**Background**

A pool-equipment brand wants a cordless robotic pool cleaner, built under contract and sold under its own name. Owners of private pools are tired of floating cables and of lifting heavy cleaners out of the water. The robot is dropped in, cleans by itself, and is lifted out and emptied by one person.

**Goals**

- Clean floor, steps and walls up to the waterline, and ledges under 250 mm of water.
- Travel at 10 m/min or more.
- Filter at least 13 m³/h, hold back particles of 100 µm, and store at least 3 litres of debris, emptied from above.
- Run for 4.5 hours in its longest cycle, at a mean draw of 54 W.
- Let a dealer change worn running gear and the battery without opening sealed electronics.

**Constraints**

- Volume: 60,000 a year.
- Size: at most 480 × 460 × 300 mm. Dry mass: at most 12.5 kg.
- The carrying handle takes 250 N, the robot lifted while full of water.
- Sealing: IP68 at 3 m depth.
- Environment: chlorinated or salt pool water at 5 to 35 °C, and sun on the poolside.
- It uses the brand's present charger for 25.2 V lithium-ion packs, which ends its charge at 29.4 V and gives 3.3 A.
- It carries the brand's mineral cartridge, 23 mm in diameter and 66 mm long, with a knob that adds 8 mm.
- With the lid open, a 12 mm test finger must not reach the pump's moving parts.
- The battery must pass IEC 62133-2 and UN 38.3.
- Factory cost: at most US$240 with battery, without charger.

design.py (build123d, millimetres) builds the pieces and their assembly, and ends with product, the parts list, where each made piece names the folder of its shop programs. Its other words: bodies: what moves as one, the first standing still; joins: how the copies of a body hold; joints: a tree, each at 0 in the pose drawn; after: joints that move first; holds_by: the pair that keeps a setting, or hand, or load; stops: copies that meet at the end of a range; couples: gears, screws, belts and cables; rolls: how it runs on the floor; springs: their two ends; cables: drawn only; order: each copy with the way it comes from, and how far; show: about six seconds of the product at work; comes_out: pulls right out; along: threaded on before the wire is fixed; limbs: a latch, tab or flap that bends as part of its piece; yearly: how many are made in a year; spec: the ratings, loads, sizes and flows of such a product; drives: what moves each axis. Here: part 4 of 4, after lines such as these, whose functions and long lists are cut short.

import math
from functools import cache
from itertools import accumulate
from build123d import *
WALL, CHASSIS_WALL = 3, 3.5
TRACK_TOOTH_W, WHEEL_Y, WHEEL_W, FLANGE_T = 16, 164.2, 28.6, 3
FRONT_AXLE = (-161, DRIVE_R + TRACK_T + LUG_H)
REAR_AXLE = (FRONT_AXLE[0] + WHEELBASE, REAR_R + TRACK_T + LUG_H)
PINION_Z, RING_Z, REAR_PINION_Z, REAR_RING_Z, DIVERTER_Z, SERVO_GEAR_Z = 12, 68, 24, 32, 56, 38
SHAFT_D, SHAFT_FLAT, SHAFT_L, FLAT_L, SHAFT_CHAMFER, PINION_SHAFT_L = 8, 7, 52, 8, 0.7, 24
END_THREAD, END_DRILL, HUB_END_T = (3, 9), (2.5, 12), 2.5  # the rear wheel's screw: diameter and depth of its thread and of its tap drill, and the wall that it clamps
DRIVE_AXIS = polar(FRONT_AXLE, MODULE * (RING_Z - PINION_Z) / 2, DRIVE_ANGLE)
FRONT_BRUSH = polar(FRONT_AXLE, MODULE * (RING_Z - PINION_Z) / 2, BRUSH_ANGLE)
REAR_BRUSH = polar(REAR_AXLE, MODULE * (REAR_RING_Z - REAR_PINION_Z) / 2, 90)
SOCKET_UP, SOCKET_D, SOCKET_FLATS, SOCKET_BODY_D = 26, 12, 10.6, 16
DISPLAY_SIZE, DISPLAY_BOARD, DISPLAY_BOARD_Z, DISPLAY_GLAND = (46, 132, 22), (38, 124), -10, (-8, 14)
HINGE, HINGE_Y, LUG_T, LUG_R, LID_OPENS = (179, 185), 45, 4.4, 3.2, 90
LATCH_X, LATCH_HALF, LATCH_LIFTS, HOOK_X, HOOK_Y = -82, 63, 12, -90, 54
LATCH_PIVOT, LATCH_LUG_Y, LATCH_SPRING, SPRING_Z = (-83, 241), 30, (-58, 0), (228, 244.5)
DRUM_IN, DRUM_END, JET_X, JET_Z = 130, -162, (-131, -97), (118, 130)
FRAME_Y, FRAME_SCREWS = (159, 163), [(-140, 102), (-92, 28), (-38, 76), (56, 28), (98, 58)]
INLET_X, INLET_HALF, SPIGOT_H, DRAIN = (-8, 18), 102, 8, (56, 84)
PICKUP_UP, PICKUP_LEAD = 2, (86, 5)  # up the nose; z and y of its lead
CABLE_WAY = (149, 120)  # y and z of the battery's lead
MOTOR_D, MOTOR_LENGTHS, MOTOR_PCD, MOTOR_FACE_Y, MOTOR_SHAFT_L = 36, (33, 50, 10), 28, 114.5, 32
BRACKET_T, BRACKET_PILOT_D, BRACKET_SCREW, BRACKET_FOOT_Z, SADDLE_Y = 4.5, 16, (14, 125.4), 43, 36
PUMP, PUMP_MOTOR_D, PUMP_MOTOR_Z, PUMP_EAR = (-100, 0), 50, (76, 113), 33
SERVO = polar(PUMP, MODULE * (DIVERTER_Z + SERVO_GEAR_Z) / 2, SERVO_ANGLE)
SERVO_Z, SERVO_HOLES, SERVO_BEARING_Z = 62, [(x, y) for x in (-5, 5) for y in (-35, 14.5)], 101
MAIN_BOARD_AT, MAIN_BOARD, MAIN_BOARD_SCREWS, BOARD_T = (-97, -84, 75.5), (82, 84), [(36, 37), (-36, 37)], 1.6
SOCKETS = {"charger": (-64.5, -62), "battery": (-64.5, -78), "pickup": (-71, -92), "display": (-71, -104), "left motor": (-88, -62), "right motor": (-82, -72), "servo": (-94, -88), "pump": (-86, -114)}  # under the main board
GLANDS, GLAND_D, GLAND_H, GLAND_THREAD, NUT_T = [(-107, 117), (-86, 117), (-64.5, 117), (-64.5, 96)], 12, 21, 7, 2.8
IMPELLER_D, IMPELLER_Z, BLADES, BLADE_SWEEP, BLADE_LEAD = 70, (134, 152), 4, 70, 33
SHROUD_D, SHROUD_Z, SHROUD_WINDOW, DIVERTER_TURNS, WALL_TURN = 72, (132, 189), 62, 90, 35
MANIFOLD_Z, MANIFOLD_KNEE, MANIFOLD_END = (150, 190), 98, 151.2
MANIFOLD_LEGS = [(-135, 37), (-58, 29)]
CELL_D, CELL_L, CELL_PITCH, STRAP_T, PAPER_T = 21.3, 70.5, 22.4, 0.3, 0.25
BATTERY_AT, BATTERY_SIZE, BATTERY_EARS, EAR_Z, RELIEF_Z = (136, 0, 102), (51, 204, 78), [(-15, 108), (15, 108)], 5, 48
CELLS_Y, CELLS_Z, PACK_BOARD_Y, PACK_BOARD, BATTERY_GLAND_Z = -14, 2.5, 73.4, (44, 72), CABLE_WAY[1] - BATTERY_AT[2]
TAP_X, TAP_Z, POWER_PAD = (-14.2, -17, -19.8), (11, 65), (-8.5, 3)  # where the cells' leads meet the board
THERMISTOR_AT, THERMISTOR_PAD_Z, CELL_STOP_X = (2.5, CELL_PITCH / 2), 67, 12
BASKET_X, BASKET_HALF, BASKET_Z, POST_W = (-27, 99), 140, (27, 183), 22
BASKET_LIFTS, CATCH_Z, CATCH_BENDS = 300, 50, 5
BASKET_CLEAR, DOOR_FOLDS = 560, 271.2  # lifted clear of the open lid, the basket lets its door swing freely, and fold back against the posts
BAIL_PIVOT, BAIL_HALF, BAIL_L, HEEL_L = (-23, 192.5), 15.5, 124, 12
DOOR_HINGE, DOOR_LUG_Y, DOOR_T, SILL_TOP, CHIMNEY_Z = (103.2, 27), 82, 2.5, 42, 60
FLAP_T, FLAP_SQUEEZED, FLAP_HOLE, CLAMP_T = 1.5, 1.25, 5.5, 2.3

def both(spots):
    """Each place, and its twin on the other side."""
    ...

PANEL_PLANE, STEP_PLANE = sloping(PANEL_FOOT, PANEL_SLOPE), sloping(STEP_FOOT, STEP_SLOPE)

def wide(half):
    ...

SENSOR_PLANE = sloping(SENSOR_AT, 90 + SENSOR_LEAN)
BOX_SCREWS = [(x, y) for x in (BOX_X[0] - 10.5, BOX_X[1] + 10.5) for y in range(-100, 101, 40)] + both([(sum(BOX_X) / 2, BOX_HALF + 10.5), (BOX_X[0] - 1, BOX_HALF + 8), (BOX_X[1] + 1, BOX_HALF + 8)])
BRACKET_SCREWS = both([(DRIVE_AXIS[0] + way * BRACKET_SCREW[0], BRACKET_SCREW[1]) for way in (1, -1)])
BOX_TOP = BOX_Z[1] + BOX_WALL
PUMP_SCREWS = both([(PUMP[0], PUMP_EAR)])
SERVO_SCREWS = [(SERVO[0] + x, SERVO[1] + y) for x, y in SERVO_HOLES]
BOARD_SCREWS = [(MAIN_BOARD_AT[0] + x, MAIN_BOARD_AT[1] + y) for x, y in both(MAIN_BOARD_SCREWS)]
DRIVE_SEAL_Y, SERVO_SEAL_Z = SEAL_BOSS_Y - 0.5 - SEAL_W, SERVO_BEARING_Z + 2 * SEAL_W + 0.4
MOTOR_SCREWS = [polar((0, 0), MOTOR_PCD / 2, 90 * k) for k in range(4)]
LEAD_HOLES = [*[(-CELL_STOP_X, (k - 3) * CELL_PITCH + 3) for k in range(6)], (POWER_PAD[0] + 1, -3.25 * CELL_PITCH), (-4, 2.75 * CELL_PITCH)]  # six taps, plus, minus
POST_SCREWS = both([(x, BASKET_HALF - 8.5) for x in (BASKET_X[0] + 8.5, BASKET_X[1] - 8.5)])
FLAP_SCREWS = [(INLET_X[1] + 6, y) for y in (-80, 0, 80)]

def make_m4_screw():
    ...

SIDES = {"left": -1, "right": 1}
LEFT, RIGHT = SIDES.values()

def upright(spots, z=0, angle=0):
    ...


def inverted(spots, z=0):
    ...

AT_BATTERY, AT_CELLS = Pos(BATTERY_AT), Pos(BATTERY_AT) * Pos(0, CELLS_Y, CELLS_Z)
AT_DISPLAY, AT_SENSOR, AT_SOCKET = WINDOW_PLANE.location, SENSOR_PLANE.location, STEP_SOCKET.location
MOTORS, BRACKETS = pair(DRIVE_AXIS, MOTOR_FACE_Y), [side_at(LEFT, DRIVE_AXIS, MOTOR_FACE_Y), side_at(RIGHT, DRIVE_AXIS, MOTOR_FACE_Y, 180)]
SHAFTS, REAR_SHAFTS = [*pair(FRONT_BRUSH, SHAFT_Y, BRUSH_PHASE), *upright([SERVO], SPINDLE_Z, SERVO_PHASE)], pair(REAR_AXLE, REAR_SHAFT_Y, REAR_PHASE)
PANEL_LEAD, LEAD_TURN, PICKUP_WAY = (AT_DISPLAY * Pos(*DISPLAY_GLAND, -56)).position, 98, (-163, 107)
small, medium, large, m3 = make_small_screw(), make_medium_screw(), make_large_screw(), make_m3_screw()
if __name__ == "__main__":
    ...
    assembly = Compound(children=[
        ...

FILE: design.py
        *[place * Pos(0, 0, SHAFT_L + HUB_END_T) * m3 for place in REAR_SHAFTS],  # Wheel screw
        *[place * Pos(*spot, BRACKET_T) * m3 for spot in MOTOR_SCREWS for place in MOTORS],  # Motor screw
        *[place * medium for place in upright(BRACKET_SCREWS, BRACKET_FOOT_Z + WALL)],  # Bracket screw

        *[place * medium for place in upright(BOX_SCREWS, BOX_TOP)],  # Box screw
        *[place * medium for place in inverted(PUMP_SCREWS, PUMP_MOTOR_Z[0])],  # Pump screw
        *[place * small for place in inverted(SERVO_SCREWS, SERVO_Z)],  # Servo screw
        *[place * small for place in inverted(BOARD_SCREWS, MAIN_BOARD_AT[2])],  # Board screw
        Pos(*PUMP, IMPELLER_Z[1]) * make_m4_screw(),  # Impeller screw-1
        *[place * medium for place in upright(both(MANIFOLD_LEGS), MANIFOLD_Z[0])],  # Manifold screw
        *[place * small for place in upright(POST_SCREWS, BASKET_Z[1] + WALL)],  # Post screw
        *[place * small for place in upright(FLAP_SCREWS, CHIMNEY_Z + FLAP_SQUEEZED + CLAMP_T)],  # Flap screw
    ])


# ---- The product

DARK, BLUE, GREY, BLACK, WHITE = "#1c2229 plastic", "#5b8197 plastic", "#3c3c3c plastic", "black plastic", "white plastic"
ACETAL, STAINLESS = "acetal (POM)", "stainless steel 316"
MADE = [
    ("ASA", DARK, ["Chassis", "Cowl", "Lid", "Left cover", "Right cover", "Sensor cap"]),
    ("ASA", BLUE, ["Band"]),
    ("PP-GF30", BLUE, ["Handle", "Handle shell"]),
    ("PC", "#15181c plastic", ["Insert", "Panel window"]),  # the window is smoked, and the lamps shine through it
    ("PC", "clear", ["Light guide", "Basket handle", "Display housing"]),
    ("PC-ABS V0", BLACK, ["Battery case", "Battery lid", "Cell holder"]),
    ("ABS", DARK, ["Liner", "Battery cover", "Grille", "Manifold", "Manifold cover", "Brush core", "Basket frame", "Basket door", "Basket top", "Flap clamp", "Long panel", "Short panel"]),
    ("PBT-GF30", DARK, ["Left frame", "Right frame", "Motor box", "Box cover", "Motor bracket"]),
    ("PP-GF30", DARK, ["Impeller"]),
    (ACETAL, DARK, ["Latch", "Drive wheel", "Rear wheel", "Drive flange", "Rear flange", "Brush hub", "Brush gear", "Centre support", "Diverter"]),
    (ACETAL, WHITE, ["Bush", "Plug"]),
    ("PBT-GF30", WHITE, ["Pinion", "Rear pinion", "Servo gear"]),
    ("TPU", GREY, ["Track"]),
    ("TPE", GREY, ["Left front sleeve", "Right front sleeve", "Left rear sleeve", "Right rear sleeve"]),
    ("TPU", DARK, ["Button"]),
    ("silicone", DARK, ["Drain flap", "Inlet flap"]),
    ("rubber EPDM", "black rubber", ["Box gasket"]),
    ("foam", WHITE, ["Float", "Nose float", "Tail float", "Side float"]),
    (STAINLESS, "stainless steel", ["Shaft", "Rear shaft", "Pinion shaft", "Trim weight", "Latch spring"]),
    ("sintered stainless steel", "stainless steel", ["Coupling"]),
    ("card", "card", ["Cell insulator"]),
    ("nickel silver", "nickel", ["Cell link", "Cell tab"]),
    ("FR4", "green plastic", ["Main board", "Display board", "Pack board"]),
]
STANDARD = {  # all in A4; the M3 and M4 screws have a locking patch
    "TAPPING 2.9x9.5": ["Display screw", "Insert screw", "Grille screw", "Cover screw", "Servo screw", "Board screw", "Post screw", "Flap screw"],
    "TAPPING 3.5x13": ["Weight screw", "Support screw", "Foot screw", "Battery screw", "Cowl screw", "Handle screw", "Liner screw", "Bracket screw", "Box screw", "Pump screw", "Manifold screw"],
    "TAPPING 4.2x13": ["Band screw", "Nose screw", "Frame screw", "Plug screw"],
    "ISO7045 M3x10": ["Motor screw", "Wheel screw"],
    "ISO7045 M4x10": ["Impeller screw"],
}


def thread(male, d, pitch, z0, z1, at=(0, 0)):
    return {"male": male, "d": d, "pitch": pitch, "from": [*at, z0], "to": [*at, z1]}


def unit(name, material, finish, grams, *threads):
    return {"bought": name, "material": material, "finish": finish, "grams": grams} | ({"threads": list(threads)} if threads else {})


GEAR_MOTOR, PUMP_MOTOR = "planetary gear motor 36 mm, 24 V, 200 rpm, 0.9 N m, encoder, 8 x 32 stainless shaft in two ball bearings", "brushless motor 50 mm, 24 V 45 W, 3000 rpm, 0.145 N m, two ball bearings"
SERVO_UNIT, CLOTH = "standard servo 6 V, 270 deg, 2 N m, with a flatted 8 mm shaft adapter on its 25-tooth spline", "pleated polyester filter cloth, 70 micron"
BOUGHT = {
    "Gear motor": unit(GEAR_MOTOR, "steel", "zinc steel", 370, *[thread(False, 3, 0.5, 0, -7, spot) for spot in MOTOR_SCREWS]),
    "Gear motor shaft": unit(GEAR_MOTOR, STAINLESS, "stainless steel", 15),
    "Pump motor": unit(PUMP_MOTOR, "steel", "aluminium", 290),
    "Pump rotor": unit(PUMP_MOTOR, STAINLESS, "stainless steel", 26, thread(False, 4, 0.7, IMPELLER_Z[1] - 2.5, IMPELLER_Z[1] - 12.5)),
    "Servo": unit(SERVO_UNIT, "PA6", BLACK, 60),
    "Servo shaft": unit(SERVO_UNIT, "steel", "steel", 7),
    "Bearing outer": {"bought": "BEARING 608"},
    "Bearing inner": {"bought": "BEARING 608"},
    "Shaft seal": unit("rotary shaft seal 8 x 22 x 7, double lip, FKM", "rubber FKM", "black rubber", 4),
    "Gland": unit("cable gland M12 x 1.5, IP68, with sealing ring", "PA6", BLACK, 4, thread(True, GLAND_D, 1.5, 0, -GLAND_THREAD)),
    "Gland nut": unit("gland lock nut M12 x 1.5, 15 across flats", STAINLESS, "stainless steel", 2, thread(False, GLAND_D, 1.5, 0, -NUT_T)),
    "Lead connector": unit("overmoulded in-line connector, keyed, to 6 poles, 10 A, IP68", "PVC", BLACK, 12),  # a plug and a socket
    "Pickup connector": unit("overmoulded in-line connector M8, keyed, 4 poles, IP68", "PVC", BLACK, 5),  # likewise
    "Relief valve": unit("pressure relief valve M12 x 1.5, IP68, opens at 0.5 bar, with sealing ring", "PA6", BLACK, 2, thread(True, GLAND_D, 1.5, 0, -GLAND_THREAD)),
    "Cell thermistor": unit("NTC thermistor 10k, insulated disc on leads", "PET", BLACK, 0.3),
    "Pin": unit("pin 3 x 16, knurled at one end", STAINLESS, "stainless steel", 1),
    "Hinge pin": unit("pin 4 x 24, knurled at one end", STAINLESS, "stainless steel", 2.4),
    "Charge socket": unit("charging socket 30 V 4 A, IP68, rear-mounted, potted lead", "PA6", BLACK, 9, thread(True, SOCKET_D, 1.5, 2.5, -WALL)),
    "Socket nut": unit("slotted bezel nut M12 x 1.5", "PA6", BLACK, 1, thread(False, SOCKET_D, 1.5, 2.5, 0)),
    "Pickup": unit("potted piezo hydrophone with thermistor and water electrodes", "ABS", BLACK, 3),
    "Cell": unit("lithium-ion cell 21700, 3.6 V 5 Ah, sleeved, with an insulating ring", "steel", "#3f7f5f plastic", 69),
    "Cartridge": unit("mineral water-treatment cartridge", "PP", WHITE, 40),
    "Desiccant": unit("silica gel bag 10 g", "fabric", WHITE, 10),
    "Long cloth": unit(CLOTH, "PET", WHITE, 16),
    "Short cloth": unit(CLOTH, "PET", WHITE, 6),
    "Top cloth": unit(CLOTH, "PET", WHITE, 12),
}


def copies(name, last, first=1):
    return [f"{name}-{k}" for k in range(first, last + 1)]


def ones(*names):
    return [f"{name}-1" for name in names]


def joined(how, pieces, to):
    """Joins each of the pieces to one piece, or each to its own."""
    return [[a, b, how] for a, b in zip(pieces, [to] * len(pieces) if isinstance(to, str) else to)]


def across_at(centre, y=0):
    return {"at": [centre[0], y, centre[1]], "axis": [0, -1, 0]}


def hinge(name, on, place, **more):
    return {"name": name, "type": "hinge", "on": on, "moves": name, **place, **more}


UP, DOWN = [0, 0, 1], [0, 0, -1]
OUT_OF_PANEL, OUT_OF_STEP, OUT_OF_NOSE = (list(plane.z_dir) for plane in (PANEL_PLANE, STEP_PLANE, SENSOR_PLANE))
INTO_PANEL, INTO_STEP = (list(-plane.z_dir) for plane in (PANEL_PLANE, STEP_PLANE))


def put(names, way=None, travel=30):
    return {"put": [names] if isinstance(names, str) else names} | ({"from": way, "travel": travel} if way else {})


def group(name, way, travel, *steps):
    """Builds a group aside, and puts it in."""
    return [{"group": name, "steps": list(steps)}, put(f"@{name}", way, travel)]


def running_gear(name, side, k):
    """Bodies, joints, gearing, joins and order of assembly of one side; k numbers its copies."""
    out, title = [0, side, 0], name.title()
    inward, nth = [0, -side, 0], lambda piece, row=0: f"{piece}-{k + 2 * row}"
    wheel, shaft, rear, front_brush, rear_brush = (f"{name} {what}" for what in ("wheel", "drive shaft", "rear wheel", "front brush", "rear brush"))
    frame, cover, front_sleeve, rear_sleeve = ones(f"{title} frame", f"{title} cover", f"{title} front sleeve", f"{title} rear sleeve")
    return {
        "bodies": {
            wheel: [nth("Drive wheel"), nth("Drive flange")],
            shaft: [nth(piece) for piece in ("Gear motor shaft", "Coupling", "Pinion shaft", "Pinion")],
            front_brush: [nth("Shaft"), nth("Pinion", 1), nth("Brush hub"), nth("Brush core"), front_sleeve],
            rear: [nth("Rear wheel"), nth("Rear flange"), nth("Rear shaft"), nth("Rear pinion"), nth("Wheel screw")],
            rear_brush: [nth("Brush gear"), nth("Brush core", 1), rear_sleeve],
        },
        "joints": [hinge(body, "frame", across_at(centre, side * y)) for body, centre, y in ((wheel, FRONT_AXLE, WHEEL_Y + WHEEL_W / 2), (shaft, DRIVE_AXIS, FRAME_Y[0]), (front_brush, FRONT_BRUSH, FRAME_Y[0]), (rear, REAR_AXLE, FRAME_Y[0]), (rear_brush, REAR_BRUSH, DRUM_IN))],
        "couples": [
            {"follows": shaft, "drive": wheel, "ratio": RING_Z / PINION_Z, "between": [nth("Pinion"), nth("Drive wheel")]},
            {"follows": front_brush, "drive": wheel, "ratio": RING_Z / PINION_Z, "between": [nth("Pinion", 1), nth("Drive wheel")]},
            {"follows": rear, "drive": wheel, "between": [nth("Rear wheel"), nth("Drive wheel")], "belt": nth("Track")},
            {"follows": rear_brush, "drive": rear, "ratio": REAR_PINION_Z / REAR_RING_Z, "between": [nth("Brush gear"), nth("Rear pinion")]},
        ],
        "drives": [{"joint": wheel, "by": [nth("Gear motor"), nth("Gear motor shaft")], "rated": 3, "peak": 4.5, "speed": 210}],
        "joins": [
            *joined("press", [nth("Bush", row) for row in range(5)], frame),
            [nth("Shaft seal"), "Motor box-1", "press"], [nth("Pinion"), nth("Pinion shaft"), "press"],
            [nth("Drive flange"), nth("Drive wheel"), "snap"], [nth("Rear flange"), nth("Rear wheel"), "snap"],
            [nth("Coupling"), nth("Pinion shaft"), "glue"], [nth("Side float"), cover, "press"],
            *joined("press", [nth("Rear wheel"), nth("Rear pinion")], nth("Rear shaft")),
            *joined("press", [nth("Brush hub"), front_sleeve], nth("Brush core")),
            *joined("press", [nth("Brush gear"), rear_sleeve], nth("Brush core", 1)),
            [nth("Pinion", 1), nth("Shaft"), "press"], [cover, frame, "snap"],
        ],
        "motor": [
            {"group": f"{name} motor", "steps": [put([nth("Gear motor"), nth("Gear motor shaft")]), put(nth("Motor bracket"), out, 40), put([nth("Motor screw", row) for row in range(4)], out)]},
            {"put": [f"@{name} motor"], "path": [[0, -side * 20, 0], [0, 0, 90]]}, put([f"Bracket screw-{3 - k}", f"Bracket screw-{5 - k}"], UP, 70), put(nth("Shaft seal"), out),
        ],
        "order": [
            *group(front_brush, out, 240, put(nth("Brush core")), put(front_sleeve, inward, 130), put(nth("Brush hub"), out)),
            *group(rear_brush, out, 240, put(nth("Brush core", 1)), put(rear_sleeve, inward, 130), put(nth("Brush gear"), out)),
            *group(f"{name} frame", out, 90, put(frame), put([nth("Bush", row) for row in range(3)], out), put([nth("Bush", row) for row in (3, 4)], inward),
                   put([nth("Shaft"), nth("Rear shaft"), nth("Pinion shaft")], out, 60), put([nth("Pinion"), nth("Pinion", 1), nth("Rear wheel")], out), put(nth("Wheel screw"), out), put([nth("Rear pinion"), nth("Coupling")], inward)),
            put([nth("Frame screw", row) for row in range(len(FRAME_SCREWS))], out),
            put(nth("Drive wheel"), out, 50), put(nth("Plug"), out), put(nth("Plug screw"), out),
            put(nth("Track"), out, 60), put([nth("Drive flange"), nth("Rear flange")], out), *group(f"{name} cover", out, 60, put(cover), put(nth("Side float"), inward, 50)),
        ],
    }


GEAR = [running_gear(name, side, k) for k, (name, side) in enumerate(SIDES.items(), 1)]


def of_both_sides(what):
    return [entry for side in GEAR for entry in side[what]]


def cable(d, *corners, finish="black rubber"):
    """A lead along straight runs, bent to three times its diameter at each corner."""
    points = [Vector(corner) for corner in corners]
    ways = [(b - a).normalized() for a, b in zip(points, points[1:])]
    stations = [(points[0], ways[0])]
    for point, before, after in zip(points[1:], ways, ways[1:]):
        reach = 3.1 * d * math.tan(math.radians(before.get_angle(after)) / 2)
        stations += [(point - before * reach, before), (point + after * reach, after)]
    return {"d": d, "finish": finish, "through": [["frame", list(point), list(way)] for point, way in [*stations, (points[-1], ways[-1])]]}


def to_socket(name, z):
    """Along the motor box at that height, and up into a socket of the main board."""
    return (*SOCKETS[name], z), (*SOCKETS[name], MAIN_BOARD_AT[2] - 1)


def at(place, *point):
    return (place * Pos(*point)).position


def cell_lead(d, spot, upper, x, z, finish):
    """From a hole in the upper or lower insulator, along it to the battery's board."""
    off = STRAP_T + PAPER_T + d / 2
    start = at(AT_CELLS, *spot, CELL_L + off if upper else -off)
    x, turn, z = BATTERY_AT[0] + x, PACK_BOARD_Y - 3 * d, BATTERY_AT[2] + z
    return cable(d, start, *[(x, start.Y + 8, start.Z)] * (x != start.X), (x, turn, start.Z), (x, turn, z), (x, PACK_BOARD_Y + 0.5, z), finish=finish)


MOTOR_PLUG = DRIVE_AXIS[0] + 20, MOTOR_FACE_Y - sum(MOTOR_LENGTHS[:2]) - 5, DRIVE_AXIS[1]
CHARGE_LEAD, PUMP_LEAD_Z = at(AT_SOCKET, 0, SOCKET_BODY_D / 2, -7.5), PUMP_MOTOR_Z[0] + 4
SERVICE_LOOPS = {  # with these the box's cover lifts by 140 while the track motors are plugged in
    "left": [(-88, -MOTOR_PLUG[1], MOTOR_PLUG[2]), (-88, -4, 36.5), (-88, 19, 36.5), (-88, 19, 62)],
    "right": [(-77, MOTOR_PLUG[1], MOTOR_PLUG[2]), (-77, 0, 36.5), (-77, -46, 36.5), (-77, -46, 66), (-82, -12, 66), (-82, -12, 40)],
}
CABLES = [
    cable(5, (BATTERY_AT[0], PACK_BOARD_Y + 1, CABLE_WAY[1]), (BATTERY_AT[0], *CABLE_WAY), (-26, *CABLE_WAY), (GLANDS[2][0], 151, 140), (*GLANDS[2], 140), (*GLANDS[2], 42), *to_socket("battery", 42)),
    cable(4.5, CHARGE_LEAD, CHARGE_LEAD + (0, 55, 0), (*GLANDS[3], CHARGE_LEAD.Z), (*GLANDS[3], 50), *to_socket("charger", 50)),
    cable(4, at(AT_DISPLAY, *DISPLAY_GLAND, DISPLAY_BOARD_Z + 0.5), PANEL_LEAD, (PANEL_LEAD.X, LEAD_TURN, PANEL_LEAD.Z), (-120, 101, 132), (*GLANDS[1], 132), (*GLANDS[1], 45), (-71, 90, 45), *to_socket("display", 45)),
    cable(3.6, (-220, *PICKUP_LEAD[::-1]), (-208, *PICKUP_LEAD[::-1]), (-186, 10, PICKUP_WAY[1]), (PICKUP_WAY[0], 10, PICKUP_WAY[1]), (PICKUP_WAY[0], 109, PICKUP_WAY[1]), (-135, 114, 130), (*GLANDS[0], 130), (*GLANDS[0], 75), (-71, 92, 56), *to_socket("pickup", 53)),
    *[cable(4, (MOTOR_PLUG[0], side * MOTOR_PLUG[1], MOTOR_PLUG[2]), *SERVICE_LOOPS[name], *to_socket(f"{name} motor", SERVICE_LOOPS[name][-1][2])) for name, side in SIDES.items()],
    cable(3.5, (PUMP[0] + PUMP_MOTOR_D / 2 + 5, 0, PUMP_LEAD_Z), (-57, 0, PUMP_LEAD_Z), (-57, 0, 54), (-57, SOCKETS["pump"][1], 54), *to_socket("pump", 54)),
    cable(2.5, (SERVO[0], SERVO[1] - 30.4, 45), (SERVO[0], 31, 45), (SOCKETS["servo"][0], 22, 45), *to_socket("servo", 45)),
    cell_lead(1.9, LEAD_HOLES[6], True, POWER_PAD[0], TAP_Z[1] - POWER_PAD[1], "red plastic"), cell_lead(1.9, LEAD_HOLES[7], False, POWER_PAD[0], TAP_Z[0] + POWER_PAD[1], BLACK),
    *[cell_lead(1, LEAD_HOLES[k], k % 2, TAP_X[2 - k // 2], TAP_Z[k % 2], WHITE) for k in range(6)],
    *[cell_lead(0.8, (THERMISTOR_AT[0] + x, THERMISTOR_AT[1] + 2.4), True, THERMISTOR_AT[0] + x, THERMISTOR_PAD_Z, BLACK) for x in wide(1.8)],
]
MOTOR_UNIT = [
    put("Motor box-1"), *of_both_sides("motor"), put("Desiccant-1", UP, 70), put("Box gasket-1", UP),
    *group("box cover", UP, 70,
           put("Box cover-1"), put(copies("Gland", 4), UP), put(copies("Gland nut", 4), DOWN),
           put(ones("Pump motor", "Pump rotor"), DOWN, 90), put(copies("Pump screw", 2), DOWN),
           *group("spindle", UP, 60, put("Shaft-3"), put(ones("Bearing outer", "Bearing inner"), DOWN), put(["Bearing outer-2", "Bearing inner-2"], UP, 40), put("Coupling-3", DOWN)),
           put(ones("Servo", "Servo shaft"), DOWN, 50), put(copies("Servo screw", 4), DOWN, 40),
           put("Main board-1", DOWN), put(copies("Board screw", 4), DOWN),
           put(["Shaft seal-3", "Shaft seal-5"], UP, 50), put(["Shaft seal-4", "Shaft seal-6"], UP, 50)),
    put(copies("Box screw", len(BOX_SCREWS)), UP), put("Impeller-1", UP), put("Impeller screw-1", UP), put("Servo gear-1", UP),
    *group("manifold", UP, 70, put("Manifold-1"), put("Manifold cover-1", UP, 80), put("Diverter-1", DOWN, 80), put("Plug-3", UP), put("Plug screw-3", UP)),
    put(copies("Manifold screw", 4), UP, 70),
]
BATTERY = [
    put("Battery lid-1"),
    *group("cells", UP, 30, put("Cell holder-1"), put(copies("Cell", 14), UP), put("Cell holder-2", UP), put([*copies("Cell link", 3), "Cell tab-1"], DOWN), put([*copies("Cell link", 6, 4), "Cell tab-2"], UP),
           put("Cell thermistor-1", UP), put("Cell insulator-1", DOWN), put("Cell insulator-2", UP)),
    put("Pack board-1", UP), *group("battery case", UP, 90, put("Battery case-1"), put(["Gland-6", "Relief valve-1"], [0, RIGHT, 0]), put(["Gland nut-6", "Gland nut-7"], [0, LEFT, 0], 12)),
]
TOP = [
    put("Band-1"), put("Light guide-1", [1, 0, 0], 20), put("Tail float-1", DOWN, 60),
    *group("cowl", UP, 60,
           put("Cowl-1"), *group("handle", UP, 40, put("Handle-1"), put("Handle shell-1", DOWN)), put(copies("Handle screw", 4), DOWN, 60),
           put("Charge socket-1", INTO_STEP, 15), put("Socket nut-1", OUT_OF_STEP, 15),
           *group("panel", OUT_OF_PANEL, 60, put("Display housing-1"), put("Gland-5", INTO_PANEL), put("Gland nut-5", OUT_OF_PANEL), put("Display board-1", OUT_OF_PANEL), put(copies("Display screw", 4), OUT_OF_PANEL),
                  *group("window", OUT_OF_PANEL, 30, put("Panel window-1"), put("Button-1", INTO_PANEL)))),
    put(copies("Cowl screw", 6), DOWN, 60),
]
BASKET = [
    put("Basket frame-1"),
    *[step for k in (1, 2) for size, way in (("Long", [3 - 2 * k, 0, 0]), ("Short", [0, 3 - 2 * k, 0])) for step in group(f"{size.lower()} panel {k}", UP, 170, put(f"{size} panel-{k}"), put(f"{size} cloth-{k}", way))],
    *group("basket top", UP, 30, put("Basket top-1"), put("Top cloth-1", DOWN), put("Basket handle-1", UP), put("Pin-5", [0, LEFT, 0], 20), put("Pin-6", [0, RIGHT, 0], 20)), put(copies("Post screw", 4), UP),
    *group("door", DOWN, 60, put("Basket door-1"), put("Inlet flap-1", UP), put("Flap clamp-1", UP), put(copies("Flap screw", 3), UP)), put("Pin-3", [0, LEFT, 0], 20), put("Pin-4", [0, RIGHT, 0], 20),
]
LID = [
    put("Lid-1"), put("Latch spring-1", UP), put("Latch-1", UP), put("Pin-1", [0, LEFT, 0], 20), put("Pin-2", [0, RIGHT, 0], 20),
    put("Insert-1", UP), put(copies("Insert screw", 4), DOWN), put("Grille-1", DOWN, 60), put(copies("Grille screw", 2), DOWN),
    *group("liner", DOWN, 90, put("Liner-1"), put(copies("Float", 2), UP)), put(copies("Liner screw", 4), DOWN, 50),
]

product = {
    "name": "Cordless robotic pool cleaner",
    "yearly": 60000,
    "pieces": {name: {"folder": name.lower().replace(" ", "_"), "material": material, "finish": finish} for material, finish, names in MADE for name in names}
    | {name: {"bought": size, "finish": "stainless steel"} for size, names in STANDARD.items() for name in names} | BOUGHT,
    "bodies": {
        "frame": ["Chassis-1"], **GEAR[0]["bodies"], **GEAR[1]["bodies"],
        "impeller": ones("Impeller", "Pump rotor", "Impeller screw"),
        "diverter": ["Diverter-1", "Plug-3", "Plug screw-3"],
        "servo spindle": ["Servo shaft-1", "Coupling-3", "Shaft-3", *copies("Bearing inner", 2), "Servo gear-1"],
        "lid": [*ones("Lid", "Insert", "Grille", "Liner"), *copies("Float", 2), *copies("Hinge pin", 2), *copies("Insert screw", 4), *copies("Grille screw", 2), *copies("Liner screw", 4)],
        "latch": ["Latch-1", "Pin-1", "Pin-2"],
        "basket": [*ones("Basket frame", "Basket top", "Top cloth"), *[f"{size} {what}-{k}" for size in ("Long", "Short") for what in ("panel", "cloth") for k in (1, 2)], "Pin-5", "Pin-6", *copies("Post screw", 4)],
        "basket handle": ["Basket handle-1"],
        "basket door": [*ones("Basket door", "Inlet flap", "Flap clamp"), "Pin-3", "Pin-4", *copies("Flap screw", 3)],
    },
    "joins": [
        *of_both_sides("joins"),
        *joined("press", copies("Shaft seal", 6, 3), "Box cover-1"),
        *joined("press", copies("Bearing outer", 2), "Box cover-1"), *joined("press", [*copies("Bearing inner", 2), "Servo gear-1"], "Shaft-3"), ["Coupling-3", "Shaft-3", "glue"],
        *joined("press", copies("Pin", 6), [f"{name}-1" for name in ("Latch", "Basket door", "Basket top") for _ in SIDES]), *joined("press", copies("Hinge pin", 2), "Lid-1"),
        *joined("press", copies("Float", 2), "Liner-1"), ["Nose float-1", "Chassis-1", "press"], ["Tail float-1", "Band-1", "press"],
        *joined("snap", copies("Drain flap", 2), "Chassis-1"),
        *joined("glue", ones("Sensor cap", "Pickup"), "Chassis-1"),
        *joined("glue", ones("Light guide", "Panel window", "Button"), ones("Band", "Cowl", "Panel window")),
        ["Desiccant-1", "Motor box-1", "glue"], ["Cartridge-1", "Battery cover-1", "rests"],
        *joined("weld", ones("Handle shell", "Display housing", "Battery lid", "Manifold cover"), ones("Handle", "Panel window", "Battery case", "Manifold")),
        *joined("glue", [*copies("Cell insulator", 2), "Cell thermistor-1"], ["Cell link-2", "Cell link-5", "Cell link-5"]),
        *[[f"{size} cloth-{k}", f"{size} panel-{k}", "glue"] for size in ("Long", "Short") for k in (1, 2)], ["Top cloth-1", "Basket top-1", "glue"],
        *[join for holder in copies("Cell holder", 2) for join in joined("press", copies("Cell", 14), holder)],
        *[join for k, first in enumerate((1, 5, 9, 3, 7, 11), 1) for join in joined("weld", copies("Cell", first + 3, first), f"Cell link-{k}")],
        *joined("weld", copies("Cell", 14, 13), "Cell tab-1"), *joined("weld", copies("Cell", 2), "Cell tab-2"),
    ],
    "joints": [
        *of_both_sides("joints"),
        hinge("impeller", "frame", {"at": [*PUMP, PUMP_MOTOR_Z[1]], "axis": UP}),
        hinge("diverter", "frame", {"at": [*PUMP, MANIFOLD_Z[0]], "axis": UP}, range=wide(DIVERTER_TURNS)),
        hinge("servo spindle", "frame", {"at": [*SERVO, SERVO_SEAL_Z], "axis": UP}),
        hinge("lid", "frame", across_at(HINGE) | {"axis": [0, 1, 0]}, range=[0, LID_OPENS], after={"latch": LATCH_LIFTS}),
        hinge("latch", "lid", across_at(LATCH_PIVOT) | {"axis": [0, 1, 0]}, range=[0, LATCH_LIFTS]),
        {"name": "basket", "type": "slide", "on": "frame", "moves": "basket", "at": [sum(BASKET_X) / 2, 0, BASKET_Z[0]], "axis": UP, "range": [0, BASKET_CLEAR], "comes_out": True, "holds_by": "hand", "after": {"latch": LATCH_LIFTS, "lid": LID_OPENS}},
        hinge("basket handle", "basket", across_at(BAIL_PIVOT), range=[0, 90], holds_by="hand", after={"latch": LATCH_LIFTS, "lid": LID_OPENS}),
        hinge("basket door", "basket", across_at(DOOR_HINGE), range=[0, DOOR_FOLDS], holds_by=ones("Basket door", "Basket frame"), after={"latch": LATCH_LIFTS, "lid": LID_OPENS, "basket": BASKET_CLEAR, "door catch": CATCH_BENDS}),
    ],
    "limbs": [
        {"name": "door catch", "of": "Basket door-1", "box": [[BASKET_X[0] - 3, -16, BASKET_Z[0] + 1], [BASKET_X[0] + 2, 16, CATCH_Z + 11]], **across_at((BASKET_X[0] - 1, BASKET_Z[0] + 1)), "range": [0, CATCH_BENDS]},
        {"name": "inlet flap", "of": "Inlet flap-1", "box": [[INLET_X[0] - 4, -INLET_HALF - 4, -1], [INLET_X[1] + 1, INLET_HALF + 4, 3]], "at": [INLET_X[1] + 1, 0, CHIMNEY_Z + FLAP_T], "axis": [0, 1, 0], "range": [0, 70]},
    ],
    "stops": [
        {"joint": "lid", "at": LID_OPENS, "between": ["Lid-1", "Band-1"]},
        {"joint": "latch", "at": 0, "between": ["Latch-1", "Insert-1"]},
        {"joint": "latch", "at": LATCH_LIFTS, "between": ["Latch-1", "Insert-1"]},
        {"joint": "basket", "at": 0, "between": ["Basket door-1", "Chassis-1"]},
        {"joint": "basket handle", "at": 0, "between": ["Basket handle-1", "Basket top-1"]},
        {"joint": "basket handle", "at": 90, "between": ["Basket handle-1", "Basket top-1"]},
        {"joint": "basket door", "at": DOOR_FOLDS, "between": ["Basket door-1", "Basket frame-1"]},
    ],
    "couples": [*of_both_sides("couples"), {"follows": "servo spindle", "drive": "diverter", "ratio": -DIVERTER_Z / SERVO_GEAR_Z, "between": ["Servo gear-1", "Diverter-1"]}],
    "drives": [
        *of_both_sides("drives"),
        {"joint": "impeller", "by": ["Pump motor-1", "Pump rotor-1"], "rated": 0.145, "peak": 0.17, "speed": 18000},
        {"joint": "diverter", "by": ["Servo-1", "Servo shaft-1"], "rated": 0.9, "peak": 2.5, "speed": 180},
    ],
    "springs": [{"copy": "Latch spring-1", "from": ["lid", [*LATCH_SPRING, SPRING_Z[0]]], "to": ["latch", [*LATCH_SPRING, SPRING_Z[1]]]}],
    # Rails. Battery: 14 cells, 7S2P, 25.2 V, 10 Ah, through the pack board (10 A fuse, cut-off FETs, a thermistor on the cells) and the 5 mm lead.
    #   Charger: 29.4 V, 3.3 A, from the socket through a diode on the main board; a resistor drains what the diode leaks, so that its contacts are dead in water. It also wakes a pack that has shut down.
    #   6 V, 3 A from a TPS5430 for the servo; 3.3 V, 0.35 A from it for the controller, the encoders, the motion sensor and the panel.
    #   The button starts both, and the controller holds them on. Switched off, robot and pack draw 0.26 mA: four years of a full pack.
    # Each gear motor (1.3 A, held to 1.5 A) and its Hall encoder: a DRV8871 and a six-core lead.
    # Pump (2.1 A): a DRV8316 (8 A, 0.8 W of loss) and a three-core lead; the controller reads its phase currents, holds them to 2.5 A, and stops on its fault line.
    # Servo: 6 V and a timer output. Pickup: the clicker through a two-stage amplifier, water and temperature on analogue inputs. Panel (lamps, radio): a serial line.
    # Through the controller, the panel's button or a dry pickup puts all three drivers to sleep.
    # The leads of battery, charger, panel and pickup part at connectors outside the sealed box, which is leak-tested as a unit.
    "cables": CABLES,
    # The wheels roll on the inside of the tracks, and the tracks go round with them on the floor
    "rolls": {"along": [-1, 0, 0], "wheels": [[f"{name} wheel", f"Drive wheel-{k}"] for k, name in enumerate(SIDES, 1)]},
    "order": [
        put("Chassis-1"), put(copies("Drain flap", 2), DOWN), put("Pickup-1", OUT_OF_NOSE), put("Sensor cap-1", OUT_OF_NOSE),
        put(copies("Trim weight", 2), UP, 60), put(copies("Weight screw", 4), UP, 60), put(copies("Centre support", 2), DOWN, 90), put(copies("Support screw", 4), UP, 60), put("Nose float-1", UP, 60),
        *group("motor unit", UP, 150, *MOTOR_UNIT), put(copies("Foot screw", 4), DOWN), put([*copies("Lead connector", 3), "Pickup connector-1"], UP, 60),
        *of_both_sides("order"),
        *group("top", UP, 120, *TOP), put(copies("Band screw", 4), UP, 60), put(copies("Nose screw", 2), DOWN, 150),
        {"group": "battery", "steps": BATTERY}, {"put": ["@battery"], "path": [[-16, 0, 0], [0, 0, 110]]}, put(copies("Battery screw", 4), UP, 110),
        put("Battery cover-1", UP, 70), put(copies("Cover screw", 2), UP), put("Cartridge-1", UP, 70),
        *group("basket", UP, 220, *BASKET),
        *group("lid", UP, 100, *LID),  # the cowl's pockets cam the latch aside as the lid comes down
        put("Hinge pin-1", [0, LEFT, 0], 60), put("Hinge pin-2", [0, RIGHT, 0], 60),
    ],
    "show": [
        {"move": {"roll": 360, "impeller": 2880, "inlet flap": 70}, "seconds": 2, "steady": True},
        {"move": {"roll": 450, "impeller": 3600, "diverter": -WALL_TURN}, "seconds": 0.5, "steady": True},
        {"move": {"roll": 580, "impeller": 4680, "diverter": DIVERTER_TURNS}, "seconds": 0.75, "steady": True},
        {"move": {"diverter": 0, "inlet flap": 0, "latch": LATCH_LIFTS}, "seconds": 0.5},
        {"move": {"lid": LID_OPENS}, "seconds": 1},
        {"move": {"basket handle": 90}, "seconds": 0.5},
        {"move": {"basket": BASKET_LIFTS}, "seconds": 1},
    ],
    # 54 W is the mean of the longest cycle; the handle lifts the robot full of water
    "spec": {"grams": 11000, "size": [435, 417, 270], "volts": 25.2, "watts": 54, "ip": 68, "run_hours": 4.5, "loads": [{"on": "Handle-1", "newtons": 250, "way": UP, "at": [-169, 0, 253]}]},
}
